Subject: Driverless pallet trucks, 300 a year

Hello,

We run a chain of warehouses and can no longer find drivers for the long, dull runs between goods-in and the racks. We want a driverless low-lift pallet truck, 300 a year. We will own the trucks and repair them in our own workshops, with hand tools and a hoist.

Each truck carries 2,000 kg, centred 600 mm from the face that the load stops against, at 1.2 m/s or more on dry, level indoor concrete. Our pallets are plastic, 1,200 x 1,000 mm, on nine feet without bottom boards, and are entered along their length. The two openings run from 130 to 370 mm either side of the middle and are 100 mm high. The feet must rise at least 80 mm. Pallet and goods stand up to 1,700 mm tall, and the truck must still find its way with such a load on.

It may be no wider than the pallet, 2,350 mm long, and 2,300 mm high for our doors. It should turn within a 2.2 m radius. It may weigh 650 kg, because it shares goods lifts with its load. Our fleet is 24 V. We expect five hours' work between charges, and it should charge without anyone plugging it in.

It must meet ISO 3691-4. If the network fails, one person must be able to walk it away by hand. Staff must be able to read its job on the truck and release it while standing. It will be knocked by trolleys and racks every day.

We are aiming at €28,000 a truck, with no more than €120,000 of tooling in all. The builder is a steel fabricator with its own machine shop. It has no stamping press.

Regards,
Head of Equipment

# The design

Positions are in mm: y runs back from the steering axis, heights are from the floor.

## What a full pallet asks of the truck

The payload weighs 19.6 kN. About 275 kg of fork frame, backrest and battery rises with it, so the lift needs 2,275 kg x 9.81 = 22 kN.

The load wheels stand about 1,390 behind the steered wheel, and the load's centre at 1,004. With the truck's own share, the load wheels carry up to about 1,600 kg and the drive end about 1,025 kg. Rolling takes 2,600 kg x 9.81 x 0.02 = 510 N.

## Choosing the layout

| Choice | Taken | Weighed | Why it loses |
|---|---|---|---|
| Drive | One wheel that drives and steers | Two driven wheels, steered by their speeds | Two motors, gearboxes and brakes, and no steering axis for a person to hold |
| Lift | One hydraulic cylinder with a linkage | Electric screw | The screw takes every floor shock of a 2 t load and has no relief valve |
| Sensor carrier | Two posts beside the hood | One central mast | The centreline holds the tiller's column at y 0, the cylinder at 137 and the battery lid from 185 |
| Battery | Lithium iron phosphate, 80 kg | Lead-acid, some 190 kg | The truck would come to about 710 kg, over the 650 limit |
| Person detection | One 275° scanner in front | A second one at the rear | It adds a costly safety unit to a €28,000 truck, and is blind under a pallet |

## Forks for a 100 mm opening

The forks are 180 wide and centred 250 off the middle. They fill 160 to 340 of the opening and leave 30 on each side. Their tops stand at 85 lowered and 205 raised, so the pallet's feet rise 105.

A roller can therefore be no larger than Ø85. Two would carry 800 kg each, against a rating of 650. Four, in tandem bogies, carry 400.

The cylinder has a 50 bore: 25 kN needs 127 bar, and the relief valve at 160 bar caps it at 31 kN. At 25 mm/s, 25 kN is 625 W at the rod, from a pump motor of 840 W.

The cylinder lifts the heels. A cross crank and two push rods swing the roller arms down, so that the tips rise too. With the forks down, an arm's reach of 139 works against a rod lever of 34 and multiplies the roller force by four, to 32 kN per rod. With an uneven load I estimate 37 kN, and 53 kN at the relief valve. The 45 x 25 bar should buckle at about 90 kN. These estimates need a load test.

The guiding links draw the fork frame 12.5 forward at both ends of the lift. A tall load resting on the bay's rear wall (y 354) would then touch the control box (y 342). Tube stops 50 deep keep it 49 away and leave 1,170 of fork free.

The stops end at 770 at half lift, so that the lid can open above them. A tall load could lean over them onto the box, and loose goods could fall on a person at the tiller. Four screws therefore hold a backrest of 18 plate on the stops. It ends at 1,745, as high as a 1,700 load at that lift, and passes 31 behind the box. Braking can press it with 1.5 kN, which bends it by some 20. The lid swings through a gap below its bars.

## Drive and steering

The 1.5 kW motor stands upright on the steering axis, which keeps the drive end short. Gears of 17:58 and 6:44 give 25:1. The Ø230 wheel turns at 116 rpm, or 1.4 m/s. Rolling needs 510 N x 0.115 m = 59 N·m; the drive gives 114 rated and 300 peak.

Turning the wheel on the spot needs about 0.7 x 9.8 kN x 75/4 mm = 130 N·m. The 400 W servo, through 50:1 and 17:76, gives 200 N·m. The wheel steers 90° each way, so the truck pivots about its load wheels.

The motor brake's 16 N·m becomes 400 at the wheel, or 3.5 kN. That stops the laden truck from 1.4 m/s in about 0.7 m, plus reaction time.

## Walking it by hand

A tiller on the steering axis needs no pairing, charging or storing, as a pendant would. A torque sensor lets the servo add 15 times the hand's torque, so 130 N·m feels like 8. Both grip loops are one steel tube welded to the arm; the moulded shells carry only the switches.

At 70° down, the grip would pass a post by only some 40 on the way to full lock, and could crush a hand. The tiller therefore stops 40° down, which leaves 115 at every lock; hard stops at 90.5° guard that gap. The truck drives with the tiller about 11 to 28° down, and brakes above and below.

## Seeing over the load and guarding the floor

A raised 1,700 load tops out at 1,805. The navigation lidar's window starts at 2,037. The posts kink back by 265, which puts the screen behind the tiller rather than over the driver's hands.

The safety scanner looks out between heights of 52 and 88. Skirt corners, gussets and bracket stay at 90 or above. A steel cage above this layer and a skid below it take the knocks. Forks first, the truck creeps at 0.3 m/s behind a photocell in each tip. These beams can miss a person whom the load then pins, so the computer allows this only in marked pick and drop zones, with 500 free on each side to step aside. The warehouses must mark these zones and keep them free; whether they have the room is still to be asked.

## What the shop makes, and how

| Pieces | Material | Process | What it asks of the shape |
|---|---|---|---|
| Frames, bay, backrest, bumper | S355, S235 | Laser, bend, weld | Flat plates; bearing seats milled after welding |
| Forks | S355, 6 mm | Laser and bend | Bends stop 20 short of the roller window |
| Crank, arms, links | S355 | Laser or sawn; welded crank and arms | Crank and arm pin holes reamed in line after welding |
| Pins | 42CrMo4; the tiller's C45 | Turned and ground | Circlip grooves on most |
| Gear case | Cast iron | Sand cast | 1.5° draft, one core |
| Gears | 16MnCr5; ring C45 | Hobbed, hardened | Keyed bores; the ring is bolted on |
| Posts | S235 tube 80 x 50 x 3 | Mandrel bent | Bend radius 240 |
| Box, boom, lid | DC01, 2 to 3 mm | Laser and bend | Weld nuts for most screws |
| Hood | ABS, 4 mm | Vacuum formed | Draft and large radii |
| Tiller shells | PA6-GF30 | Injection moulded | 3 mm walls, 1.5° draft |

An injection mould for a hood over 700 wide could swallow the whole tooling budget. Vacuum forming needs one simple tool. Only small parts get injection moulds.

Motor, brake, servo, slewing bearing, lapped bevel pair, power pack, battery, sensors and controllers are bought.

## Leads, assembly and repair

Leads between frame and bay hang in a loop for the 120 stroke. Those of the steered unit bow freely under the console. Those for the control box climb inside the posts.

The drive unit is built on the bench and bolted under the deck. Cylinder, power pack and electric panel follow, then the pinned fork frame, battery, backrest, bumper, tiller and gantry. The hood goes on last. It comes off forward by four screws, because its column slot is open to the rear. Turnbuckles level the forks with every pin in place.

## Check against the brief

| Target | Verdict |
|---|---|
| 2,000 kg | To be tested; lift needs 22 of 25 kN, rollers carry 400 of 650 kg. The drive end's 1,025 kg is 25 over the wheel's rating, which the two sprung castors must take |
| Pallet openings | Met: 30 at the sides, 15 above |
| Feet rise 80 | Met: 105, with 25 spare for sag |
| 1.2 m/s | Met hood first: 1.4; forks first it only creeps, at 0.3 |
| Navigation over a 1,700 load | Met: 232 clear |
| Width, length, height | Met: 842 of 1,000, 2,094 of 2,350, 2,087 of 2,300 |
| Turning radius 2.2 m | Met, driverless and by hand: 1.94 over the bumper at full lock |
| 650 kg | Met: 598 calculated, with the backrest |
| 24 V | Met: battery, motor, servo and pump are all 24 V |
| Five hours | To be tested; 5.04 kWh at an assumed 0.8 kW gives 6 |
| Charging unaided | To be tested; contact plate on the skirt |
| ISO 3691-4 | Not shown; the risk assessment and the safety functions' performance levels must be worked out, then tested |
| Walking by hand | To be tested |
| Read and release | Met: screen centred at 1,645, start button on the box's side |
| Daily knocks | To be tested |
| Own repairs | Missed: the battery can't yet be lifted out safely; the rest is to be tested |
| €28,000 and €120,000 | Not costed; served by the single scanner, formed hood and bent plate. Parts, labour and every mould must be priced before release |
| 300 a year, no stamping press | Rate not shown: the builder's hours per truck must be worked out. No piece needs stamping |

These weak spots remain:

- The backrest leaves gaps of 134 between its bars and 220 below them, and 80 of the load free on each side, so small goods must still be wrapped, which the buyer has yet to confirm.
- The screen is a long reach over the bumper, hence the side button.
- The battery lifts out to the rear under the box, once the 34 kg backrest is unscrewed and hoisted away. Even with the forks down, that leaves only some 240 for the hook. A slanting pull could swing its 80 kg into someone, so the box must unplug and come off first. How it does so has still to be worked out: its sixteen leads from the posts come through grommets 19 wide, too narrow for a plug beside the other leads, and the box weighs over 30 kg and has no lifting points.

- Pallets with bottom boards are excluded.

The model that follows doesn't have the box's plugs and lifting points, and they hold up its release.

design.py (build123d, millimetres) builds the pieces and their assembly, and ends with product, the parts list, where each made piece names the folder of its shop programs. Its other words: bodies: what moves as one, the first standing still; joins: how the copies of a body hold; joints: a tree, each at 0 in the pose drawn; stops: copies that meet at the end of a range; loops: pins that close a linkage; couples: gears, screws, belts and cables; followers: pushed along until they touch; rolls: how it runs on the floor; cables: drawn only; order: each copy with the way it comes from, and how far; show: about six seconds of the product at work; along: threaded on before the wire is fixed; carries: the load of its use; yearly: how many are made in a year; spec: the ratings, loads, sizes and flows of such a product; drives: what moves each axis; tools: tool points with their payload; unit: two parts of one bought reducer or screw. Part 1 of 6:

FILE: design.py
"""Driverless low-lift pallet truck, 2 t. x runs across, y from the hood to the fork tips; the steering axis is z."""
import math

from build123d import *


LIFT = 120
STEER = -22
TILT = 40  # the tiller's swing down from upright; it keeps a hand on the grip clear of the posts

# Hood
HOOD_Z = (290, 818)  # lower edge; top at the steering axis
HOOD_Y = (-204, 145)  # front at the lower edge; rear edge, which keeps ISO 13854's 25 for fingers from the lid
HOOD_HALF, HOOD_WALL, HOOD_CORNER, HOOD_EDGE = 361, 4, 80, 35
HOOD_LEAN, HOOD_TAPER, HOOD_DRAFT = 4.7, 2, 1.5  # front; sides, upward; sides and top, forward
HOOD_CUT = (-16, 775)  # the sides end ahead of the posts and under the top
RECESS_Z, RECESS_HALF, RECESS_DEEP, RECESS_SLOPE, RECESS_R = (325, 716), (247, 232), 24, 30, 62
PAD_HALF, PAD_Y, PAD_HIGH, PAD_SLOPE, PAD_BLEND = (128, 292), (-116, 38), 9, 14, 12
CUP_AT, CUP_D, CUP_FLOOR = (260, -92), (62, 36), 3
HOOD_SCREW = (238, 306)
COLUMN_HOLE = 70  # open to the rear, so that the hood draws off forward past the tiller
SWITCHES_AT = (258, 105)  # key switch on the left, emergency stop on the right
WHIP_AT, WHIP_L, WHIP_SLOT, WHIP_STUD = (105, 130), 90, 12, (6, 0.75)  # the antenna stands on the bearer, in a slot that lets the hood draw off
BEARER_HALF, BEARER_Y, BEARER_T, RAIL_Y, RAIL_T, RAIL_GAP = 240, (55, 140), 3, (-114, -70), 5, 40  # steel under the hood's top

# Drive frame
SKIRT_HALF, SKIRT_Y, SKIRT_Z, SKIRT_T = 351, (-197, 75), (35, 317), 8  # its ends lap inside the bay's sides
SKIRT_ARCH = (200, -35, 90)  # the front corners stand higher, from this x to this y; the scanner looks out under them
DECK_Z, DECK_Y, DECK_BORE = (SKIRT_Z[1], 335), (-184, 172), 196
UPRIGHT_X, UPRIGHT_Y = (348, 368), (-12, 48)
FINGER_GUARD_T, FINGER_GUARD_LAP, FINGER_GUARD_Z = 3, 18, (700, HOOD_CUT[1] - 2)
CONSOLE_Z, CONSOLE_HALF, CONSOLE_Y, CONSOLE_SCREWS = (755, 761), 300, (-116, 62), (3, 33)
COLUMN_BUSH, ENCODER_PCD, COLLAR_D, COLLAR_Z = 50, 72, 47.6, 726
CASTOR_AT, CASTOR_D, CASTOR_TOP, CASTOR_TRAIL, CASTOR_HOLES = (258, -62), 100, 180, 30, (80, 60)

# Bumper
BUMPER_HALF, BUMPER_Y, BUMPER_Z, BUMPER_T, BUMPER_R = 421, (-520, -106), (148, 245), 5, 125
TRAY_Z = (156, 160)
GUSSET_X, GUSSET_T, GUSSET_BOLTS = 200, 8, (104, 124, 144)
SCANNER_Y, SCANNER_HALF, SCANNER_SCREWS = -450, 55, (104, 132)
SCANNER_Z = (46, 52, 88, 146)  # its foot, the edges of its window, and its top
SCANNER_CLEAR = 92  # the bracket and the gussets hang no lower, out of the scanner's view
CAGE_HALF, CAGE_REAR, CAGE_T = 85, -390, 8
SKID_Z, SKID_BORE, SKID_SCREW_Y = (40, SCANNER_Z[1]), 94, (-375, -225)
KEEL_X, KEEL_FRONT, KEEL_TAPPED = (30, 42), -392, 16  # inside the scanner's blind 85 degrees

# Gantry
POST_X, POST_DEEP, POST_WALL = (368, 418), 80, 3
POST_Y, POST_Z, POST_KNEE, POST_SLANT, POST_R = (32, 297), (350, 1850), 922, 42, 240
POST_BOLT_Y, POST_BOLTS = 22, (395, 530, 670, 730)
POST_BUTTON, POST_CABLE_Y, POST_CABLE_Z, CABLE_HOLE = 165, (28, POST_Y[1]), (460, 1815), 22  # the button's way up the slant; cable holes
BOX_HALF, BOX_Y, BOX_Z, BOX_T, BOX_SIDE = 338, (155, 342), (1478, 1848), 2, 3
DOOR_HALF, DOOR_Z, DOOR_T = 320, (1501, 1824), 2
DOOR_SCREW_X, DOOR_SCREWS, MODE_KEY = 257, (1537, 1790), (262, 1618)
OPENING_X, OPENING_Z = (-296, 225), (1518, 1806)
SCREEN, SCREEN_Z, SCREEN_STUDS = (346, 196), 1645, (390, 172)  # the window of a 15.6 inch panel, whose active area is 344.2 x 193.6
HANGER_Y, HANGER_BOLT_Y, HANGER_BOLTS = (206, 262), 226, (1510, 1730, 1781)
STRIP_X, STRIP_Y, STRIP_SCREWS, STRIP_SEAT = (338, 354), (155, 177), (1530, 1796), 5
START_BUTTON = (193, 1550)
BEZEL_W, BEZEL_T, DATA_PLATE_X, DATA_PLATE_Z = 14, 1.5, (-305, -200), (1626, 1698)
PUCK_AT, PUCK_D, PUCK_HIGH = (-160, 290), 46, 14  # the second antenna, on the roof
BOOM_HALF, BOOM_Y, BOOM_Z, BOOM_T = 70, (-92, 342), (1854, 1973), 3
BOOM_SCREWS, DRIVER_HOLE = [(x, y) for x in (-48, 48) for y in (175, 305)], 14  # the driver passes through tray and boom
LIDAR_TRAY, LIDAR_TRAY_T, LIDAR_TRAY_Y, LIDAR_Y, LIDAR_HOLES = (190, 296, 62), 2, 218, 240, 70
CAMERA_AT, CAMERA_DIP = (-18, 1886), 35
GUARD_Y = 90
CORNER_AT, CORNER_SCREWS = (280, 212), [(0, 40), (0, 90)]

# Fork frame
FORK_X, FORK_W, FORK_Z, FORK_T, FORK_R, FORK_L = 250, 180, (90, 145), 6, 8, 1220
BAY_HALF, BAY_T, BAY_Y, BAY_FLOOR = 360, 6, (190, 354), 232
BAY_SIDE_Y, BAY_TOP, BAY_SLOPE = 63, 830, 12
FRONT_T, REAR_T = 8, 10
VENTS, VENTS_REAR = [(224, 732), (236, 710), (252, 687)], 306  # front ends; they fall with the top edge
LID_HALF, LID_T, LID_TOP, LID_Y = 351, 2, 852, (185, 338)
HINGE_LAND, HINGE_L, HINGE_WAY = 7, 30, 25  # from its axis to its welded flats; a half's length; the lid's way onto the pins
LID_HINGE, LID_HINGE_X, LID_SWING = (LID_Y[1] + HINGE_LAND, 790), 220, 110
WINDOW_HALF, WINDOW_Y, WINDOW_R = 71, (1195, 1505), 20
SPINE_X = (72, 84)  # from the fork's middle
TIP_Y = BAY_Y[1] + FORK_L - FORK_W / 2
FORK_END = TIP_Y - 10  # where the round nose is welded on
CHANNEL_END = WINDOW_Y[0] - 20  # the bends stop short of the rollers' window, which lies wholly in the flat tip
NOSE_Z = (104, 139)
PALLET_SWITCH_Z = 190
LOAD_STOP_Y, LOAD_STOP_TOP = (BAY_Y[1], BAY_Y[1] + POST_X[1] - POST_X[0]), 770  # of the posts' tube; the load stays 49 from the box at both ends of the lift
LOAD_STOP_DRAIN = (sum(LOAD_STOP_Y) / 2, FORK_Z[1] + 12)
BACKREST_HALF, BACKREST_Z, BACKREST_T = (292, 376, 420), (560, 765, 985, 1745), 18  # feet, legs and outside; feet, their top, the lower rail and the top, level with a 1,700 load's
BACKREST_RAIL, BACKREST_BAR, BACKREST_GAPS = 30, 20, 5
BACKREST_LUG_X, BACKREST_LUG_T, BACKREST_SCREW_Z = (FORK_X + POST_DEEP / 2, 350), 12, (590, 735)
HEAD_PLATE_HALF = 265  # it ends under the hood's raised pad, and keeps ISO 13854's 25 from the hood at full lift

# Lift linkage
CRANK_AT, LEVER, CRANK_THROW, CRANK_SET = (290, 150), 150, 40, -10
ARM_AT, ARM_L, ARM_THROW, ARM_SET = (1259, 90), 140, 35, 11
ROLLER_D, ROLLER_W, ROLLER_GAP = 85, 85, 104
CLEVIS = (13.5, 25.5)  # the two plates on either side of a 25 wide eye
CHEEK_X, BOGIE_X = (55, 70), (43.5, 53.5)
LINK_X, LINK_AT = 162.5, (15, 600)
CRANK_TUBE, HUB_HALF, TIE_D, TIE_WAY = 40, 70, 20, 0.22
ROD_BAR, EYE_D, EYE_L, EYE_NECK, ROD_FROM, SLEEVE_HALF = (45, 25), 38, 85, (20, 23), 121, 53
ADJUSTER_Z, ADJUSTER_HEX, ROD_TAPPED, ROD_NUT_T = (55, 103, 149), 30, 36, 10  # its mouth, shoulder and tip along the rod
PULLER, REAMER_HOLE = (8, 12), 30  # a pin's thread for drawing it out; the way in for reamer and pin
PLATE, EYE_W, PIN_PLAY, PIN_TIGHT, PIN_FLOAT = 12, 25, 0.05, 0.03, 0.2
LEAD_IN, KEY_PLAY, GASKET, GASKET_FREE = 0.5, 0.08, 1, 1.2
EDGE_BREAK = 0.3  # brushed onto the cut edges of outer plates that are too large to tumble
SWITCH_GASKET = (2, 2.5)  # fitted and free: thick enough for the formed hood's unevenness
BUSH_OD = {16: 18, 20: 23, 25: 28}
CLIP = {6: (5.7, 0.7), 15: (14.3, 1), 16: (15.2, 1), 20: (19, 1.2), 25: (23.9, 1.2), 35: (33, 1.5)}  # DIN 471: groove and thickness
KEYWAY = {15: (5, 3, 2.3), 20: (6, 3.5, 2.8), 35: (10, 5, 3.3)}  # DIN 6885: width, depth in shaft and hub

# Lift cylinder
RAM_Y, RAM_PINS, RAM_LUG, RAM_BORE, RAM_OD, RAM_ROD = 137, (365, 702), (32, 44), 50, 60, 40
RAM_BASE, RAM_TOP, RAM_THREAD, PISTON_L, STUB_L, PORT_Z, LEAK_Z = 425, 607, 55, 38, 23, 403, 580
LEAK_TURN, LEAK_LEAD = 35, 10  # the barrel is welded on turned, so that the leak-off tube leaves between bridge and ram cheek; its run to the first corner
HONED_TO, RAM_MOUTH = 573, 52  # the bore opens by cones, so that no seal meets an edge, a thread or the leak-off hole
WIPER_D, WIPER_W, WIPER_LIP = (44, 48), 4, 2  # the bores of the retaining lip and of the groove; their widths
PORT = (13.157, 1.337)  # G1/4: diameter and pitch
CHANNEL_Z, DOUBLER_HALF, DOUBLER_Z = (495, 725), 70, (270, 760)

# Drive unit
WHEEL_D, WHEEL_W, WHEEL_PCD, WHEEL_WEB, WHEEL_PILOT = 230, 75, 80, (-24, -12), 50
HELICAL_M, HELICAL_TEETH, HELIX, HELICAL_Z = 2, (17, 58), 12, (250, 270)
BEVEL_TEETH, BEVEL_BACK, BEVEL_KEY = (6, 44), 110, 70
STEERING_M, STEERING_TEETH, STEERING_Z, SERVO_WAY = 2.5, (17, 76), (345, 365), -45
BACKLASH, GEAR_HUB = 0.15, 34
DOWEL_D, DOWEL_L, DIAMOND_D, DIAMOND_LAND = 8, 24, 7.96, 2  # the diamond head takes up 0.08 either way between the lid's two holes
DIAMOND_SEAT, DIAMOND_TIGHT = 10, 0.012  # m6 in H7; the lid shuts its wider shank in
SHIM = 0.5  # chosen on assembly: behind the wheel shaft's cups for backlash and end play, under the cartridge for the pinion's depth
OIL_LEVEL, DRAIN_R = 258, 58  # the oil stands in the helical teeth
BREATHER_WAY, BREATHER_FROM, BREATHER_BORE, BREATHER_TAPPED = 68, 30, 5, 10  # it draws from over the helical wheel's middle, where no oil is flung
SEAL_NOSE = (41.6, 4)  # the shaft's lead-in for the seal's lip: diameter and length
BALL, SEAL = (20, 47, 14), (45, 62, 8)  # 6204 and the shaft seal: bore, outside, width
TAPER, PINION_TAPER, CONE_FRONT = (35, 72, 18.25), (20, 47, 15.25), 1.25  # 30207 and 30204; from a cup's back to its cone's front
CUP_BORE, PINION_CUP_BORE = TAPER[1] - 0.025, PINION_TAPER[1] - 0.02  # N7
HUB_X, CUP_X, SEAL_SHOULDER, NECK_D, NECK_Z = 6, 18, 57, 36, (172, 185)
LEG_X, LEG_POCKET, LEG_WEB_HALF = (42, 111), (56, 98), 36  # the leg that carries the pot
CONE_BACKS, PINION_NUT, NUT_POCKET = (186, 244), (32, 6), (36, 3)
CARTRIDGE_D, CARTRIDGE_Z, CARTRIDGE_PCD = (55, 88), (188, 243.5, 248.5), 72
PAN_Z, PAN_FLOOR, PAN_R, PAN_WALL = (236, 275), 245, (39, 65), 16
POT_X, POT_BORE, POT_R, POT_PCD, COVER_X, CASE_HALF = (56, 113), 136, 84, 152, (105, 125, 143), 74
SLEW_Z, SLEW_D, SLEW_PCD, STOP_R = (290, 320), (130, 192, 248), (160, 224), 140
STEER_STOP = 90.5  # the hard stops, just past full lock, keep the lowered tiller off the posts
PILOT_PLAY, LID_PILOT, RING_WELL = 0.06, 2, (14, 9)
MOTOR_D, MOTOR_Z, MOTOR_CROWN, MOTOR_PILOTS, BRAKE_PCD, BRAKE_TOP = 140, (377, 590), 136, (70, 120), 112, 638
BRIDGE_Z, BRIDGE_T, BRIDGE_HALF, BRIDGE_SCREWS = (558, 696), 10, (30, 75), [(-14, 572), (14, 572)]
COLUMN_D, COLUMN_TOP, STUB_TOP, COLUMN_PINS, SENSOR_FOOT, SENSOR_D = 40, 820, 905, (800, 885), 780, 54
SERVO_Z, SERVO_PILLARS, SERVO_PCD, SERVO_PILOT, SERVO_HUB = (390, 398), [(20, -55), (20, 55), (56, 0)], 70, 50, 382
PILLAR_D, SPIGOT_D, SPIGOT_SEAT = 20, 14, 3

# Tiller
PIVOT = (-3, 960)
SOCKET_Z, BOSS_X = (865, 922), (16, 32)
EAR_X, ARM_HALF, ARM_T, ARM_BACK = (3.5, 15.5), 30, 3, 28
ARM_FRONT = [(-41, 18), (-52, 56), (-31, 122)]
HEAD_AT, HEAD_LEAN, HEAD_WALL, DRAFT = (-4, 138), 18, 3, 1.5
BLEND, RIB_BLEND, BOSS_BLEND = 1.5, 1, 0.75  # a moulding's inside corners: between walls, and at the roots of ribs and bosses
SHUT_OFF = 3.5  # the lean of the head's open foot, where the mould's halves shut on each other
HEAD_ROWS = [(0, 40, -40, 42), (45, 46, -42, 50), (120, 46, -43, 56), (170, 45, -41, 54), (202, 43, -39, 50)]  # height, half width, front, back
GRIP_D, GRIP_X, WING_Y, THROTTLE_Z, THROTTLE_X, SHAFT_END = 28, 174, 18, 160, (47, 69), 63
GRIP_WALL, GRIP_R, GRIP_SLOPE, GRIP_END, GRIP_PLAY = 2, 60, 12, 72, 0.2  # both loops are one steel tube, which dips through the head
WING_ROOT, WING_TOP, WING_REACH, WING_HALF = 30, 112, 124, 19  # the wings wrap the tube as far as their reach along it
SADDLE_Y, SADDLE_TOP = (-30, 24), 35  # the arm's sides run up into the head, and are welded round the tube
WING_SCREWS, CROWN_SCREWS = [(s * x, z) for s in (-1, 1) for x, z in ((58, 52), (58, 76), (94, 57))], [(-28, 185), (28, 185)]
HEAD_SCREWS = WING_SCREWS + CROWN_SCREWS
STRUT_LOW, STRUT_HIGH = (-25, -10), (-4, 114)  # gas spring, from the pivot
TONGUE_Y, TONGUE_T, TONGUE_HALF, TONGUE_SCREWS = 30, 8, 22, [(0, 30), (0, 70)]
TONGUE_WELL, TONGUE_FLOOR, HEAD_RIB = 19, 4, 1.5
SHAFT_HOLE, PLUNGER_HOLE = 8.6, 16.2  # half in each shell
CAM_R, CAM_WAYS, CAM_GAP, SWITCH_SCREWS = 25, (99, 116), 1, [(12, 39), (12, 51)]  # the cam frees the brake from about 11 to 28 degrees down
THROTTLE_SCREWS, KEYS_AT = [(-14, THROTTLE_Z), (14, THROTTLE_Z)], (80, 58)
BELLY_Z, BELLY_PIVOT, BELLY_LUG, BELLY_SWING, PLUNGER_TOP = (207, 249), (-26, 213), (18, 22), 4.7, 214  # its hinge
BELLY_PIN_L = 80  # a solid pin, tight in the button and free in the cover's lugs

# Electrics and hydraulics. A unit is (middle, size) on its panel.
UNIT_FLANGE, PANEL_T, PANEL_Y, PANEL_Z, PANEL_SCREWS = 5, 8, (-125, 122), (345, 730), [(64, 370), (64, 500)]
TRACTION, STEERING_DRIVE, CONVERTER = ((50, 635), (140, 165, 70)), ((68, 455), (105, 140, 45)), ((-20, 435), (60, 160, 40))
CONTACTORS, FUSES = [(middle, (70, 90, 55)) for middle in ((-60, 675), (-87, 430))], ((-63, 557), (70, 80, 35))
COMPUTER, NETWORK, SAFETY = ((-170, 1705), (200, 140, 62)), ((-170, 1580), (130, 70, 30)), ((30, 1600), (110, 110, 75))
TERMINALS = ((-5, 1735), (100, 70, 45))
PANEL_UNITS, SHELF_UNITS = (TRACTION, STEERING_DRIVE, CONVERTER, *CONTACTORS, FUSES), (COMPUTER, NETWORK, SAFETY, TERMINALS)
LIFT_SWITCHES, SWITCH_GAP, HORN_AT, DECK_HOLE = [(107, 540), (107, 660)], 2, (-275, 115), (-298, -142)
LOOP_AT, LOOP_Z, LOOP_CLAMP, LOOP_SCREW_Y = (-218, 146), (430, 575), 40, 112  # the lift loop's fixed leg; its bottom and its clamp
PACK_AT, PACK_Z, PACK_W, PACK_SCREWS = (264, -57), (530, 590), 90, 32
TANK_R, LEAK_RISER_X, LEAK_INLET_Z = 44, 200, PACK_Z[0] - 10  # the leak-off tube ends above the oil, so that the rod side breathes air
BATTERY_HALF, BATTERY_TOP, BATTERY_EAR, BATTERY_HOLE, FLOOR_HOLE = 310, 690, (339, 300), (-324, 698), (-332, 240)
BUFFER_AT, TAB = (331, 213, 812), (30, 10)
CHARGER_AT, CHARGER_SCREWS = (-30, 225), 42
SHELF_Y, SHELF_T, SHELF_X, SHELF_Z = 320, 3, (-285, 215), (1525, 1800)
WELD_NUT = {5: (7, 10, 4), 6: (8, 11, 5), 8: (10.5, 14, 6.5)}  # DIN 929: hole, across flats, height
HOLE_D = {"battery": 44, "deck": 40, "roof": 30, "floor": 20, "skirt": 16}  # cable ways, each with its grommet
BOARD, BOARD_HOLES, BOARD_AT, STANDOFF = (130, 90), (120, 80), (125, 1735), 10
BOARD_PLUGS = {"supply": (-42, -35), "lamps": (-5, -35), "inputs": (35, -35), "bus": (-40, 35)}

# Places that follow from the sizes
AXLE_Z = WHEEL_D / 2
ANCHOR_AT = (CRANK_AT[0] - LEVER, CRANK_AT[1])
PUSH_FROM = (CRANK_AT[0] + CRANK_THROW * math.sin(math.radians(CRANK_SET)), CRANK_AT[1] - CRANK_THROW * math.cos(math.radians(CRANK_SET)))
PUSH_TO = (ARM_AT[0] + ARM_THROW * math.sin(math.radians(ARM_SET)), ARM_AT[1] + ARM_THROW * math.cos(math.radians(ARM_SET)))
PUSH_L = math.dist(PUSH_FROM, PUSH_TO)
PUSH_SLOPE = math.degrees(math.atan2(PUSH_TO[1] - PUSH_FROM[1], PUSH_TO[0] - PUSH_FROM[0]))
BOGIE_AT = (ARM_AT[0] + math.sqrt(ARM_L**2 - (ARM_AT[1] - ROLLER_D / 2) ** 2), ROLLER_D / 2)
TIE_AT = tuple(a + (b - a) * TIE_WAY for a, b in zip(ARM_AT, BOGIE_AT))
PINION_X = HELICAL_M * sum(HELICAL_TEETH) / 2 / math.cos(math.radians(HELIX))
SERVO_R = STEERING_M * sum(STEERING_TEETH) / 2
POST_ELBOW = POST_KNEE + (POST_Y[1] - POST_Y[0]) / math.tan(math.radians(POST_SLANT))
STRUT_L = math.dist(STRUT_LOW, STRUT_HIGH)
CROSS_AT = (CRANK_AT[0] - LEVER / 2, CRANK_AT[1])
CROSS_HALF = FORK_X + CLEVIS[1] + 8
LUG_AT = (LINK_AT[0] + LEVER, LINK_AT[1])
REAMER_WAYS = [LUG_AT, (RAM_Y, RAM_PINS[1])]
HINGE_SEAT = LID_HINGE[1] - HINGE_LAND
HINGE_STOPS = [(x + HINGE_L + 5, BAY_Y[1] - REAR_T / 2) for x in (-LID_HINGE_X, LID_HINGE_X)]
PISTON_Z = RAM_BASE + LIFT / 2
PANEL_X = -LINK_X - CLEVIS[1] - PANEL_T
BEVEL_HUB = (CUP_X + TAPER[2], BEVEL_BACK)
BEVEL_X = BEVEL_HUB[1] + TAPER[2]  # back of the outer taper bearing
CUP_BACKS = (CONE_BACKS[0] + PINION_TAPER[2], CONE_BACKS[1] - PINION_TAPER[2])
CARTRIDGE_SEAT = CARTRIDGE_Z[1] - SHIM
CUP_SEAT = CUP_X - SHIM
STOP_Y = ARM_BACK - ARM_T - TONGUE_T  # the tongue's face, from the tiller's pivot
GRIP_APEX = GRIP_X - GRIP_R + GRIP_R / math.tan(math.radians(GRIP_SLOPE / 2))  # where a loop's two straights would meet
GRIP_DIP = THROTTLE_Z - GRIP_APEX * math.tan(math.radians(GRIP_SLOPE))
GRIP_LEG = (GRIP_R * math.tan(math.radians(GRIP_SLOPE)), GRIP_APEX / math.cos(math.radians(GRIP_SLOPE)) - GRIP_APEX + GRIP_X - GRIP_R)  # its straight, from the dip
SIDES = (-1, 1)
CUT = Mode.SUBTRACT
X, Y, Z = Vector(1, 0, 0), Vector(0, 1, 0), Vector(0, 0, 1)
AXES = {"X": X, "Y": Y, "Z": Z}


# Features. An outline across X is drawn in (y, z), across Y in (x, z), across Z in (x, y).


def tan(degrees):
    return math.tan(math.radians(degrees))


def polar(radius, degrees, centre=(0, 0)):
    return centre[0] + radius * math.cos(math.radians(degrees)), centre[1] + radius * math.sin(math.radians(degrees))


def circle_of(pcd, count, first=0):
    return [polar(pcd / 2, first + 360 * k / count) for k in range(count)]


def grid(width, height, centre=(0, 0)):
    return [(centre[0] + i * width / 2, centre[1] + j * height / 2) for i in SIDES for j in SIDES]


def both(half):
    return -half, half


def across(axis, at):
    return {"X": Plane.YZ.offset(at), "Y": Plane.XZ.offset(-at), "Z": Plane.XY.offset(at)}[axis]


def face_of(turns):
    """Lines from turn to turn; a turn is one point, or the three points of an arc."""
    edges = []
    for turn, following in zip(turns, turns[1:] + turns[:1]):
        if len(turn) == 3:
            edges.append(Edge.make_three_point_arc(*turn))
        if (turn[-1] - following[0]).length > 1e-6:
            edges.append(Edge.make_line(turn[-1], following[0]))
    return Face(Wire(edges))


def outline(corners):
    """A face through corners (u, v), or (u, v, radius) where they are rounded."""
    points, turns = [Vector(c[0], c[1]) for c in corners], []
    for k, corner in enumerate(corners):
        p = points[k]
        if len(corner) == 2:
            turns.append((p,))
            continue
        back, on = (points[k - 1] - p).normalized(), (points[(k + 1) % len(points)] - p).normalized()
        half, r = math.radians(back.get_angle(on)) / 2, corner[2]
        turns.append((p + back * r / math.tan(half), p + (back + on).normalized() * (r / math.sin(half) - r), p + on * r / math.tan(half)))
    return face_of(turns)


def mirrored(half):
    return outline(half + [(-c[0], *c[1:]) for c in half[::-1]])


def inside(face, inset):
    return Face(face.outer_wire().offset_2d(-inset)) if inset else face


def rounded(u, v, radius):
    return outline([(u[0], v[0], radius), (u[1], v[0], radius), (u[1], v[1], radius), (u[0], v[1], radius)])


def lobes(*circles):
    """A lever's outline: tangents round circles (u, v, radius), counterclockwise."""
    normals = [math.degrees(math.atan2(b[1] - a[1], b[0] - a[0]) - math.acos((a[2] - b[2]) / math.dist(a[:2], b[:2]))) for a, b in zip(circles, circles[1:] + circles[:1])]
    ways = [(normals[k - 1], (normals[k] - normals[k - 1]) % 360) for k in range(len(circles))]
    return face_of([tuple(Vector(*polar(c[2], first + sweep * f, c)) for f in (0, 0.5, 1)) for c, (first, sweep) in zip(circles, ways)])


def folded(path, t, radius):
    """The section of sheet t thick that lies left of path. Bends have the inside radius, or their own as a third number."""
    points = [Vector(p[0], p[1]) for p in path]
    lefts = [Z.cross(b - a).normalized() for a, b in zip(points, points[1:])]
    near, far = [path[0]], [tuple(points[0] + lefts[0] * t)[:2]]
    for corner, p, a, b in zip(path[1:], points[1:], lefts, lefts[1:]):
        r, inward = corner[2] if len(corner) == 3 else radius, a.cross(b).Z > 0
        q = p + (a + b) * t / (1 + a.dot(b))
        near.append((p.X, p.Y, r + t * inward))
        far.append((q.X, q.Y, r + t * (not inward)))
    return outline(near + [path[-1], tuple(points[-1] + lefts[-1] * t)[:2]] + far[::-1])


def prism(face, axis, span, mode=Mode.ADD):
    extrude(across(axis, span[0]) * face, amount=span[1] - span[0], dir=AXES[axis], mode=mode)


def block(x, y, z, mode=Mode.ADD):
    with Locations((sum(x) / 2, sum(y) / 2, sum(z) / 2)):
        Box(abs(x[1] - x[0]), abs(y[1] - y[0]), abs(z[1] - z[0]), mode=mode)


def pegs(d, centres, axis, span, mode=Mode.ADD):
    with Locations(*[across(axis, sum(span) / 2).location * Pos(u, v) for u, v in centres]):
        Cylinder(d / 2, abs(span[1] - span[0]), mode=mode)


def holes(d, centres, axis, span):
    pegs(d, centres, axis, span, CUT)


def bores(d, centres, axis, span):
    """Reamed holes with a lead-in at each end."""
    holes(d, centres, axis, span)
    with Locations(*seats(centres, axis, span[0]), *seats(centres, axis, span[1], -1)):
        Cone(d / 2 + LEAD_IN, d / 2 - LEAD_IN, 2 * LEAD_IN, align=(Align.CENTER, Align.CENTER, Align.MIN), mode=CUT)


def cones(d, centres, axis, span, mode=Mode.ADD):
    """Moulded bosses, or their cored holes: d across at the start of span, and wider by their draft toward its end."""
    long = abs(span[1] - span[0])
    with Locations(*seats(centres, axis, span[0], math.copysign(1, span[1] - span[0]))):
        Cone(d / 2, d / 2 + long * tan(1), long, align=(Align.CENTER, Align.CENTER, Align.MIN), mode=mode)


def countersinks(d, centres, axis, face, above=0, way=1):
    """90 degree seats for ISO 10642 screws of size d, in a face that looks that way along the axis; the cone runs on above it."""
    with Locations(*seats(centres, axis, face + way * above, -way)):
        Cone(1.13 * d + above, 0.13 * d, d + above, align=(Align.CENTER, Align.CENTER, Align.MIN), mode=CUT)


def break_edges(plate, t, size):
    """Chamfers the cut edges of sheet t thick on both faces; screw holes stay as they are. With size 0 it stays as cut."""
    if not size:
        return
    normals = {}
    for face in plate.faces():
        for edge in face.edges():
            normals.setdefault(edge, []).append(face.normal_at(edge @ 0.5))
    square = [e for e, n in normals.items() if n[0].get_angle(n[-1]) > 45]
    chamfer([e for e in square if abs(e.length - t) > 0.001 and not (e.is_closed and e.radius < 10)], size)


def hexagon(across_flats):
    return outline(circle_of(across_flats / math.cos(math.radians(30)), 6))


def tube(outside, bore, span, edge=0.5):
    """The profile of a ring with broken edges."""
    r, R, (a, b) = bore / 2, outside / 2, span
    inside = [(r + edge, b), (r, b - edge), (r, a + edge), (r + edge, a)] if bore else [(0, b), (0, a)]
    return [(R - edge, a), (R, a + edge), (R, b - edge), (R - edge, b), *inside]


def clip_groove(d, z, radius):
    """Corners of a DIN 471 groove from z up, on a shaft of that radius."""
    floor, top = CLIP[d][0] / 2, z + CLIP[d][1] + 0.1
    return [(radius, z), (floor, z), (floor, top), (radius, top)]


def hub_keyway(d, span):
    block((0, d / 2 + KEYWAY[d][2]), both((KEYWAY[d][0] + KEY_PLAY) / 2), span, CUT)


def key_slot(d, middle, length):
    return lobes(*[(0, middle + s * (length - KEYWAY[d][0]) / 2, KEYWAY[d][0] / 2) for s in SIDES])


def shaft_keyway(d, middle, length):
    prism(key_slot(d, middle, length), "X", (d / 2 - KEYWAY[d][1], d), CUT)


def turned(profile, mode=Mode.ADD):
    """Revolves corners (radius, z) about z."""
    revolve(Plane.XZ * outline(profile), axis=Axis.Z, mode=mode)


def seat(point, way):
    """The place at point whose z looks along way."""
    return Plane(point, z_dir=way).location


def seats(centres, axis, at, way=1, frame=Location()):
    return [frame * seat(across(axis, at).from_local_coords((u, v, 0)), AXES[axis] * way) for u, v in centres]


def on_x(x, y, z, way=1):
    return Location((x, y, z), (0, 90 * way, 0))


def teeth(module, count, helix=0):
    """A gear's section: 20 degree involutes, with a tooth on +x."""
    pitch = module * count / 2 / math.cos(math.radians(helix))
    pressure = math.atan(tan(20) / math.cos(math.radians(helix)))
    base, root, tip = pitch * math.cos(pressure), pitch - 1.25 * module, pitch + module
    involute = lambda angle: math.tan(angle) - angle
    half = lambda r: math.degrees(math.pi / 2 / count - BACKLASH / 2 / pitch + involute(pressure) - involute(math.acos(min(base / r, 1))))
    radii = [max(base, root) + (tip - max(base, root)) * f for f in (0, 0.2, 0.45, 0.7, 1)]
    edges, step = [], 360 / count
    for k in range(count):
        point = lambda r, angle: Vector(*polar(r, k * step + angle))
        for side in SIDES:
            edges.append(Edge.make_spline([point(r, side * half(r)) for r in radii]))
            if base > root:
                edges.append(Edge.make_line(point(root, side * half(root)), point(base, side * half(root))))
        edges.append(Edge.make_three_point_arc(point(tip, -half(tip)), point(tip, 0), point(tip, half(tip))))
        edges.append(Edge.make_three_point_arc(point(root, half(root)), point(root, step / 2), point(root, step - half(root))))
    return Face(Wire(edges))


def gear(module, count, span, helix=0):
    section = teeth(module, count, helix)
    if helix:
        twist = math.degrees((span[1] - span[0]) * math.sin(math.radians(helix)) * 2 / module / count)
        add(Pos(0, 0, span[0]) * Solid.extrude_linear_with_rotation(section, (0, 0, 0), (0, 0, span[1] - span[0]), twist))
    else:
        prism(section, "Z", span)


def unit_screws(middle, size):
    return grid(size[0] - 14, size[1] - 20, middle)


# Hood


def hood_front(z):
    return HOOD_Y[0] + (z - HOOD_Z[0]) * tan(HOOD_LEAN)


def hood_top(y):
    return HOOD_Z[1] + y * tan(HOOD_DRAFT)


HOOD_FACE = Plane((0, HOOD_Y[0], HOOD_Z[0]), x_dir=X, z_dir=(0, -1, tan(HOOD_LEAN)))
HOOD_ROOF = Plane((0, 0, HOOD_Z[1]), x_dir=X, z_dir=(0, -tan(HOOD_DRAFT), 1))
WHIP = seat((*WHIP_AT, hood_top(WHIP_AT[1]) + PAD_HIGH - HOOD_WALL), HOOD_ROOF.z_dir)


def hood_body(inset, low, rear):
    """The hood as a solid, inset from its outer face; it runs down to low and back to rear."""
    front, side = HOOD_FACE.offset(-inset), Vector(1, -tan(HOOD_DRAFT), tan(HOOD_TAPER)).normalized()
    with BuildPart() as body:
        block(both(HOOD_HALF + 50), (HOOD_Y[0] - 50, rear), (low, HOOD_Z[1] + 50))
        split(bisect_by=front, keep=Keep.BOTTOM)
        split(bisect_by=HOOD_ROOF.offset(-inset), keep=Keep.BOTTOM)
        for s in SIDES:
            split(bisect_by=Plane((s * HOOD_HALF, HOOD_CUT[0], HOOD_Z[0]), z_dir=(s * side.X, side.Y, side.Z)).offset(-inset), keep=Keep.BOTTOM)
        fillet([e for e in body.edges() if abs(e.tangent_at().Z) > 0.9 and e.center().Y < 0], HOOD_CORNER - inset)
        fillet([e for e in body.faces().sort_by(Axis.Z)[-1].edges() if e.center().Y < rear - 1], HOOD_EDGE - inset)
        # the recess in the face
        z0, z1, grow = RECESS_Z[0] - HOOD_Z[0], RECESS_Z[1] - HOOD_Z[0], inset * 0.35
        dish = lambda g: outline([(-RECESS_HALF[0] - g, z0 - g, 42 + g), (RECESS_HALF[0] + g, z0 - g, 42 + g), (RECESS_HALF[1] + g, z1 + g, RECESS_R + g), (-RECESS_HALF[1] - g, z1 + g, RECESS_R + g)])
        floor = front.offset(-RECESS_DEEP)
        loft([front.offset(2) * dish(grow + 2 * RECESS_SLOPE / RECESS_DEEP), floor * dish(grow - RECESS_SLOPE)], ruled=True, mode=CUT)
        on = lambda plane: [f for f in body.faces().filter_by(GeomType.PLANE) if abs(plane.to_local_coords(f.center()).Z) < 0.01][0]
        fillet(on(floor).edges(), 12 + inset)
        fillet(on(front).inner_wires()[0].edges(), 10 - inset)
        # the raised pad round the column and along the rear
        def pad(g):
            a, b = PAD_HALF[0] + g, PAD_HALF[1] + g
            half = [(a, PAD_Y[0] - g, 34 + g), (a, PAD_Y[1] - g, 26 - g), (b, PAD_Y[1] - g, 26 + g), (b, rear + 40)]
            return mirrored(half)
        roof = HOOD_ROOF.offset(-inset)
        loft([roof.offset(-2) * pad(2 * PAD_SLOPE / PAD_HIGH - inset * 0.3), roof.offset(PAD_HIGH) * pad(-PAD_SLOPE - inset * 0.3)], ruled=True)
        split(bisect_by=Plane.XZ.offset(-rear))
        for high, blend in ((0, PAD_BLEND + inset), (PAD_HIGH, PAD_BLEND - inset)):
            fillet([e for e in on(roof.offset(high)).edges() if abs(e.center().X) < PAD_HALF[1] + 1 and PAD_Y[0] - 1 < e.center().Y < rear - 1], blend)
    return body.part


HOOD_SIDE_CUT = [(HOOD_CUT[0] - 70, HOOD_Z[0] - 10), (HOOD_CUT[0] - 70, HOOD_Z[0]), (HOOD_CUT[0], HOOD_Z[0], 60), (*HOOD_CUT, 20), (HOOD_Y[1] + 10, HOOD_CUT[1]), (HOOD_Y[1] + 10, HOOD_Z[0] - 10)]
HOOD_HOLES = [(COLUMN_HOLE, 0, 0), *[(CUP_D[1] + 2, s * CUP_AT[0], CUP_AT[1]) for s in SIDES], *[(22.5, s * SWITCHES_AT[0], SWITCHES_AT[1]) for s in SIDES]]


def make_hood():
    with BuildPart() as hood:
        add(hood_body(0, HOOD_Z[0], HOOD_Y[1]))
        add(hood_body(HOOD_WALL, HOOD_Z[0] - 5, HOOD_Y[1] + 5), mode=CUT)
        prism(outline(HOOD_SIDE_CUT), "X", both(HOOD_HALF + 20), CUT)
        for d, x, y in HOOD_HOLES:
            holes(d, [(x, y)], "Z", (HOOD_Z[1] - 20, HOOD_Z[1] + 20))
        block(both(COLUMN_HOLE / 2), (0, HOOD_Y[1]), (HOOD_Z[1] - 20, HOOD_Z[1] + 20), CUT)
        prism(lobes((*WHIP_AT, WHIP_SLOT / 2), (WHIP_AT[0], HOOD_Y[1] + WHIP_SLOT, WHIP_SLOT / 2)), "Z", (HOOD_Z[1] - 20, HOOD_Z[1] + 20), CUT)
        holes(8, [(s * HOOD_SCREW[0], HOOD_SCREW[1]) for s in SIDES], "Y", (HOOD_Y[0] - 5, HOOD_Y[0] + 15))
    return hood.part


def make_hood_filler():
    """Stands on the console, and lies flush in the hood's slot."""
    front, rear = COLUMN_HOLE / 2 + 1, HOOD_Y[1]
    with BuildPart() as filler:
        prism(folded([(rear, hood_top(rear) + PAD_HIGH), (front, hood_top(front) + PAD_HIGH), (front, CONSOLE_Z[1])], HOOD_WALL, 4), "X", both(COLUMN_HOLE / 2 - 1))
    return filler.part


def make_hood_bearer():
    """Stands on the console, and carries the rear of the hood's top out to the stop button."""
    front, rear = BEARER_Y
    under = lambda y: hood_top(y) + PAD_HIGH - HOOD_WALL
    with BuildPart() as bearer:
        prism(folded([(rear, under(rear)), (front, under(front)), (front, CONSOLE_Z[1])], BEARER_T, 3), "X", both(BEARER_HALF))
        with Locations(WHIP):
            Cylinder(WHIP_STUD[0] / 2, 3 * BEARER_T, mode=CUT)
    return bearer.part


def make_hood_rail():
    """One stands on each side of a cup, which draws the hood's top down onto the pair."""
    with BuildPart() as rail:
        prism(outline([(y, CONSOLE_Z[1]) for y in RAIL_Y] + [(y, hood_top(y) - HOOD_WALL, 4) for y in RAIL_Y[::-1]]), "X", both(RAIL_T / 2))
    return rail.part


def cup_skirt_plane():
    return Plane((0, 0, hood_top(CUP_AT[1]) + GASKET - CONSOLE_Z[1]), z_dir=HOOD_ROOF.z_dir)


def make_hood_cup():
    """Holds the hood's top down; its screw sits deep inside, under a cap."""
    top, rim, stem = cup_skirt_plane().origin.Z, CUP_D[0] / 2, CUP_D[1] / 2
    with BuildPart() as cup:
        turned([(stem - 1, top + 6), (rim - 5.5, top + 6, 1), (rim - 3, top + 2), (rim - 2.8, top - 3), (rim + 0.2, top - 3), (rim, top + 3), (rim - 4, top + 9, 2), (stem - 1, top + 9)])
        split(bisect_by=cup_skirt_plane())
        turned([(4.5, 0), (stem - 1, 0), (stem, top + 9), (stem - 3, top + 9), (stem - 3, top + 6.2), (stem - 4, CUP_FLOOR, 1), (4.5, CUP_FLOOR)])
        fillet(cup.edges().sort_by_distance((stem, 0, top + 6)).filter_by(GeomType.CIRCLE)[0], BLEND)
    return cup.part


def make_cup_cap():
    plug = CUP_D[1] / 2 - 3 + 0.25
    with BuildPart() as cap:
        turned([(0, 2.5), (22.5, 2.2, 1), (23.5, 1.5), (23.5, 0), (plug, 0), (plug, -2.8), (plug - 0.2, -15), (plug - 0.9, -16), (plug - 1.7, -16), (plug - 2, 0), (0, 0)])
    return cap.part


# Skirt and bumper


def make_skirt(edge=EDGE_BREAK):
    with BuildPart() as skirt:
        prism(folded([(-SKIRT_HALF, SKIRT_Y[1]), (-SKIRT_HALF, SKIRT_Y[0]), (SKIRT_HALF, SKIRT_Y[0]), (SKIRT_HALF, SKIRT_Y[1])], SKIRT_T, HOOD_CORNER - SKIRT_T), "Z", SKIRT_Z)
        (x, y, z), low, corner = SKIRT_ARCH, SKIRT_Z[0], SKIRT_Y[0] + HOOD_CORNER
        for s in SIDES:
            prism(outline([(s * x, low), (s * (x + 25), z), (s * SKIRT_HALF, z), (s * SKIRT_HALF, low)]), "Y", (SKIRT_Y[0], corner), CUT)
        prism(outline([(corner, low), (y, low), (y - 25, z), (corner, z)]), "X", both(SKIRT_HALF), CUT)
        front = (SKIRT_Y[0], SKIRT_Y[0] + SKIRT_T)
        holes(6, [(s * HOOD_SCREW[0], HOOD_SCREW[1]) for s in SIDES], "Y", front)
        holes(8, [(s * (GUSSET_X + 28), z) for s in SIDES for z in GUSSET_BOLTS], "Y", front)
        holes(HOLE_D["skirt"], [(0, TRAY_Z[0] - 20)], "Y", front)  # the scanner's cable
        left = (-SKIRT_HALF, SKIRT_T - SKIRT_HALF)
        holes(32, [CHARGER_AT], "X", left)  # charging plate
        holes(6, [(CHARGER_AT[0] + s * CHARGER_SCREWS, CHARGER_AT[1]) for s in SIDES], "X", left)
        break_edges(skirt, SKIRT_T, edge)
    return skirt.part


def make_bumper_band(edge=EDGE_BREAK):
    h, (front, rear), r = BUMPER_HALF, BUMPER_Y, BUMPER_R - BUMPER_T
    with BuildPart() as band:
        prism(folded([(-SKIRT_HALF - 2, rear), (-h, rear), (-h, front, r), (h, front, r), (h, rear), (SKIRT_HALF + 2, rear)], BUMPER_T, 6), "Z", BUMPER_Z)
        break_edges(band, BUMPER_T, edge)
    return band.part


def make_bumper_tray(edge=EDGE_BREAK):
    h, front, rear = BUMPER_HALF - BUMPER_T, BUMPER_Y[0] + BUMPER_T, BUMPER_Y[1] - BUMPER_T
    half = [(h, front, BUMPER_R - BUMPER_T), (h, rear, 7), (SKIRT_HALF + 2, rear), (SKIRT_HALF + 2, SKIRT_Y[0] - 2, HOOD_CORNER + 2)]
    with BuildPart() as tray:
        prism(mirrored(half), "Z", TRAY_Z)
        break_edges(tray, TRAY_Z[1] - TRAY_Z[0], edge)
    return tray.part


def make_bumper_gusset(side=1):
    tip, low = BUMPER_Y[0] + 30, SCANNER_CLEAR
    with BuildPart() as gusset:
        prism(folded([(GUSSET_X + 50, SKIRT_Y[0]), (GUSSET_X - 12, SKIRT_Y[0]), (GUSSET_X - 12, tip)], GUSSET_T, 12), "Z", (low, TRAY_Z[0]))
        prism(outline([(SKIRT_Y[0] - 50, low), (tip, TRAY_Z[0] - 14), (tip, low)]), "X", (0, GUSSET_X), CUT)
        holes(9, [(GUSSET_X + 28, z) for z in GUSSET_BOLTS], "Y", (SKIRT_Y[0] - GUSSET_T, SKIRT_Y[0]))
        if side < 0:
            mirror(about=Plane.YZ, mode=Mode.REPLACE)
    return gusset.part


def make_scanner_bracket():
    h = SCANNER_HALF + 3
    with BuildPart() as bracket:
        prism(folded([(h, SCANNER_CLEAR), (h, TRAY_Z[0]), (-h, TRAY_Z[0]), (-h, SCANNER_CLEAR)], 3, 4), "Y", (SCANNER_Y - 35, SCANNER_Y + 35))
        holes(5.5, [(SCANNER_Y, z) for z in SCANNER_SCREWS], "X", both(h))
    return bracket.part


def make_scanner_cage():
    """Stands round the scanner's housing, and takes what passes under the band."""
    front = BUMPER_Y[0] + BUMPER_T
    with BuildPart() as cage:
        prism(folded([(-CAGE_HALF, CAGE_REAR), (-CAGE_HALF, front), (CAGE_HALF, front), (CAGE_HALF, CAGE_REAR)], CAGE_T, 10), "Z", (SCANNER_Z[2], TRAY_Z[0]))
        holes(DRIVER_HOLE, [(SCANNER_Y, z) for z in SCANNER_SCREWS], "X", both(CAGE_HALF))
    return cage.part


SKID_SCREWS = [(s * sum(KEEL_X) / 2, y) for s in SIDES for y in SKID_SCREW_Y]


def make_skid_keel():
    wide, low = both((KEEL_X[1] - KEEL_X[0]) / 2), SKID_Z[1]
    with BuildPart() as keel:
        block(wide, (KEEL_FRONT, SKIRT_Y[0]), (low, TRAY_Z[0]))
        holes(6, [(0, y) for y in SKID_SCREW_Y], "Z", (low, low + KEEL_TAPPED))
    return keel.part


def scanner_skid_blank():
    tail, r = KEEL_X[1], 6
    with BuildPart() as blank:
        prism(lobes((0, SCANNER_Y, SCANNER_Y - BUMPER_Y[0]), (tail, SKIRT_Y[0] - r, r), (-tail, SKIRT_Y[0] - r, r)), "Z", SKID_Z)
        holes(SKID_BORE, [(0, SCANNER_Y)], "Z", SKID_Z)
    return blank.part


def make_scanner_skid():
    """Rings the scanner's foot, below the scan plane. Its nose is flush with the band, and its tail butts on the skirt."""
    with BuildPart() as skid:
        add(scanner_skid_blank())
        break_edges(skid, SKID_Z[1] - SKID_Z[0], EDGE_BREAK)
        holes(6.6, SKID_SCREWS, "Z", SKID_Z)
        countersinks(6, SKID_SCREWS, "Z", SKID_Z[0], way=-1)
    return skid.part


# Gantry


POST_SLANT_WAY = Vector(0, math.sin(math.radians(POST_SLANT)), math.cos(math.radians(POST_SLANT)))
POST_SLANT_OUT = X.cross(POST_SLANT_WAY)


def post_button(side):
    return Vector(side * sum(POST_X) / 2, POST_Y[0], POST_KNEE) + POST_SLANT_WAY * POST_BUTTON + POST_SLANT_OUT * POST_DEEP / 2


def make_post(side=1):
    x, wide = sum(POST_X) / 2, POST_X[1] - POST_X[0]
    inner, outer = (POST_X[0], POST_X[0] + POST_WALL), (POST_X[1] - POST_WALL, POST_X[1])
    with BuildPart() as post:
        with BuildLine() as path:
            FilletPolyline((x, POST_Y[0], POST_Z[0]), (x, POST_Y[0], POST_KNEE), (x, POST_Y[1], POST_ELBOW), (x, POST_Y[1], POST_Z[1]), radius=POST_R)
        with BuildSketch(Plane.XY.offset(POST_Z[0])):
            with Locations((x, POST_Y[0])):
                RectangleRounded(wide, POST_DEEP, 2 * POST_WALL)
                RectangleRounded(wide - 2 * POST_WALL, POST_DEEP - 2 * POST_WALL, POST_WALL, mode=CUT)
        sweep(path=path.line)
        holes(11, [(POST_BOLT_Y, z) for z in POST_BOLTS], "X", inner)
        holes(18, [(POST_BOLT_Y, z) for z in POST_BOLTS], "X", outer)  # the screws pass through the outer wall
        holes(CABLE_HOLE, list(zip(POST_CABLE_Y, POST_CABLE_Z)), "X", inner)
        with Locations(seat(post_button(1), POST_SLANT_OUT)):
            Cylinder(22.5 / 2, 4 * POST_WALL, mode=CUT)
        if side < 0:
            mirror(about=Plane.YZ, mode=Mode.REPLACE)
    return post.part

def make_box_hanger(side=1, edge=EDGE_BREAK):
    with BuildPart() as hanger:
        prism(folded([(POST_X[0], HANGER_Y[1] + 6), (BOX_HALF, HANGER_Y[1] + 6), (BOX_HALF, HANGER_Y[0])], 4, 4), "Z", BOX_Z)
        holes(9, [(HANGER_BOLT_Y, z) for z in HANGER_BOLTS], "X", (BOX_HALF, BOX_HALF + 4))
        break_edges(hanger, 4, edge)
        if side < 0:
            mirror(about=Plane.YZ, mode=Mode.REPLACE)
    return hanger.part


def corner_screws(side):
    return [(side * (CORNER_AT[0] - 24), CORNER_AT[1] + dy) for dy in both(28)]


CORNER_CABLES, CORNER_HOLE = [(s * (CORNER_AT[0] - 62), CORNER_AT[1]) for s in SIDES], 14


def make_box_shell(edge=EDGE_BREAK):
    roof = (BOX_Z[1] - BOX_T, BOX_Z[1])
    with BuildPart() as shell:
        prism(folded([(BOX_Y[0], BOX_Z[0]), (BOX_Y[1], BOX_Z[0]), (BOX_Y[1], BOX_Z[1]), (BOX_Y[0], BOX_Z[1])], BOX_T, 3), "X", both(BOX_HALF - BOX_SIDE))
        holes(WELD_NUT[6][0], BOOM_SCREWS, "Z", roof)
        holes(WELD_NUT[5][0], corner_screws(-1) + corner_screws(1), "Z", roof)
        holes(HOLE_D["roof"], [(0, LIDAR_Y)], "Z", roof)  # cable ways
        holes(CORNER_HOLE, CORNER_CABLES, "Z", roof)
        holes(12.5, [PUCK_AT], "Z", roof)
        break_edges(shell, BOX_T, edge)
    return shell.part


def make_box_side(button=False, edge=EDGE_BREAK):
    wall = (0, BOX_SIDE)
    with BuildPart() as side:
        prism(outline([(BOX_Y[0], BOX_Z[0]), (BOX_Y[1], BOX_Z[0], 5), (BOX_Y[1], BOX_Z[1], 5), (BOX_Y[0], BOX_Z[1])]), "X", wall)
        holes(WELD_NUT[8][0], [(HANGER_BOLT_Y, z) for z in HANGER_BOLTS], "X", wall)
        holes(4, [(sum(STRIP_Y) / 2 + 2, z) for z in STRIP_SCREWS], "X", wall)
        holes(7, [(sum(STRIP_Y) / 2 + 2, STRIP_SCREWS[1] - 30)], "X", wall)  # cable ways
        holes(CABLE_HOLE, [(POST_CABLE_Y[1], POST_CABLE_Z[1])], "X", wall)
        if button:
            holes(16.2, [START_BUTTON], "X", wall)
        break_edges(side, BOX_SIDE, edge)
    return side.part


def make_box_frame(edge=EDGE_BREAK):
    wall = (BOX_Y[0], BOX_Y[0] + BOX_SIDE)
    with BuildPart() as frame:
        block(both(BOX_HALF - BOX_SIDE), wall, (BOX_Z[0] + BOX_T, BOX_Z[1] - BOX_T))
        prism(rounded(OPENING_X, OPENING_Z, 8), "Y", wall, CUT)
        prism(rounded((MODE_KEY[0] - 18, MODE_KEY[0] + 36), (MODE_KEY[1] - 19, MODE_KEY[1] + 19), 8), "Y", wall, CUT)
        holes(WELD_NUT[5][0], [(DOOR_SCREW_X, z) for z in DOOR_SCREWS], "Y", wall)
        break_edges(frame, BOX_SIDE, edge)
    return frame.part


def make_door(edge=EDGE_BREAK):
    wall = (BOX_Y[0] - DOOR_T, BOX_Y[0])
    with BuildPart() as door:
        prism(rounded(both(DOOR_HALF), DOOR_Z, 4), "Y", wall)
        prism(rounded(both(SCREEN[0] / 2), (SCREEN_Z - SCREEN[1] / 2, SCREEN_Z + SCREEN[1] / 2), 2), "Y", wall, CUT)
        holes(5.5, [(DOOR_SCREW_X, z) for z in DOOR_SCREWS], "Y", wall)
        holes(22.5, [MODE_KEY], "Y", wall)
        break_edges(door, DOOR_T, edge)
    return door.part


def make_door_hook():
    """Wedges behind the frame's left edge."""
    x, y = OPENING_X[0], BOX_Y[0]
    with BuildPart() as hook:
        prism(folded([(x - 10, y + 9.2), (x + 6, y), (x + 36, y)], 2, 2), "Z", (OPENING_Z[0] + 30, OPENING_Z[1] - 30))
    return hook.part


CAMERA_PLACE = Location((0, *CAMERA_AT), (CAMERA_DIP, 0, 0))
CAMERA_SCREWS = [polar(r, CAMERA_DIP, CAMERA_AT) for r in both(10)]
GUARD_SCREWS = [(x, GUARD_Y) for x in both(42)]


def make_boom(edge=EDGE_BREAK):
    """The windowed bracket that carries the sensors forward over the screen."""
    (nose, rear), (foot, top), wide = BOOM_Y, BOOM_Z, both(BOOM_HALF)
    with BuildPart() as boom:
        prism(folded([(BOOM_HALF, foot - 6), (BOOM_HALF, top), (-BOOM_HALF, top), (-BOOM_HALF, foot - 6)], BOOM_T, 4), "Y", BOOM_Y)
        prism(outline([(nose - 1, 1925), (nose, 1925), (nose + 36, 1872, 30), (24, foot - 6), (nose - 1, foot - 6)]), "X", wide, CUT)
        prism(outline([(-64, 1946, 10), (-42, 1910, 10), (22, 1902, 10), (8, 1946, 10)]), "X", wide, CUT)
        prism(outline([(42, 1944, 12), (68, 1866, 12), (rear - 16, 1866, 8), (rear - 16, 1950, 12)]), "X", wide, CUT)
        holes(4.5, CAMERA_SCREWS, "X", wide)
        holes(5.5, grid(LIDAR_HOLES, LIDAR_HOLES, (0, LIDAR_Y)), "Z", (top - BOOM_T, top))
        holes(24, [(0, LIDAR_Y)], "Z", (top - BOOM_T, top))
        holes(DRIVER_HOLE, BOOM_SCREWS, "Z", (top - BOOM_T, top))
        break_edges(boom, BOOM_T, edge)
    return boom.part


def make_boom_foot(edge=EDGE_BREAK):
    plate = (BOX_Z[1], BOOM_Z[0])
    with BuildPart() as foot:
        block(both(BOOM_HALF - BOOM_T), (GUARD_Y - 55, BOOM_Y[1]), plate)
        prism(rounded(both(44), (LIDAR_Y - 48, LIDAR_Y + 48), 8), "Z", plate, CUT)
        holes(6.6, BOOM_SCREWS, "Z", plate)
        holes(4, GUARD_SCREWS, "Z", plate)
        holes(14, [(0, GUARD_Y)], "Z", plate)
        break_edges(foot, plate[1] - plate[0], edge)
    return foot.part


NOSE_LAMPS = [(x, 1958) for x in both(34)]


def make_boom_nose():
    wall, h = (BOOM_Y[0], BOOM_Y[0] + BOOM_T), BOOM_HALF - BOOM_T
    with BuildPart() as nose:
        prism(outline([(-h, 1925), (h, 1925), (h, BOOM_Z[1] - BOOM_T, 4.5), (-h, BOOM_Z[1] - BOOM_T, 4.5)]), "Y", wall)
        holes(12.2, NOSE_LAMPS, "Y", wall)
        for x, _ in NOSE_LAMPS:
            prism(lobes((x - 12, 1936, 5), (x + 12, 1936, 5)), "Y", wall, CUT)
    return nose.part


def make_lidar_tray(edge=EDGE_BREAK):
    (w, l, h), t, r = LIDAR_TRAY, LIDAR_TRAY_T, 2
    with BuildPart() as tray:
        prism(folded([(-w / 2, h), (-w / 2, 0), (w / 2, 0), (w / 2, h)], t, r), "Y", both(l / 2 - r - t - 1))
        prism(folded([(-l / 2, h), (-l / 2, 0), (l / 2, 0), (l / 2, h)], t, r), "X", both(w / 2 - r - t - 1))
        holes(5.5, grid(LIDAR_HOLES, LIDAR_HOLES, (0, LIDAR_Y - LIDAR_TRAY_Y)), "Z", (0, t))
        holes(24, [(0, LIDAR_Y - LIDAR_TRAY_Y)], "Z", (0, t))
        holes(DRIVER_HOLE, [(x, y - LIDAR_TRAY_Y) for x, y in BOOM_SCREWS], "Z", (0, t))
        holes(9, [(15, h / 2)], "X", both(w / 2))
        break_edges(tray, t, edge)
    return tray.part


def make_corner_bracket():
    with BuildPart() as bracket:
        prism(folded([(-42, 0), (0, 0), (0, 116)], 4, 4), "Y", both(44))
        holes(5.5, [(-24, y) for y in both(28)], "Z", (0, 4))
        holes(4.5, CORNER_SCREWS, "X", (-4, 0))
        holes(13, [(0, 24)], "X", (-4, 0))
    return bracket.part


# Fork frame


def bay_top(y):
    return BAY_TOP - max(y - 165, 0) * tan(BAY_SLOPE)
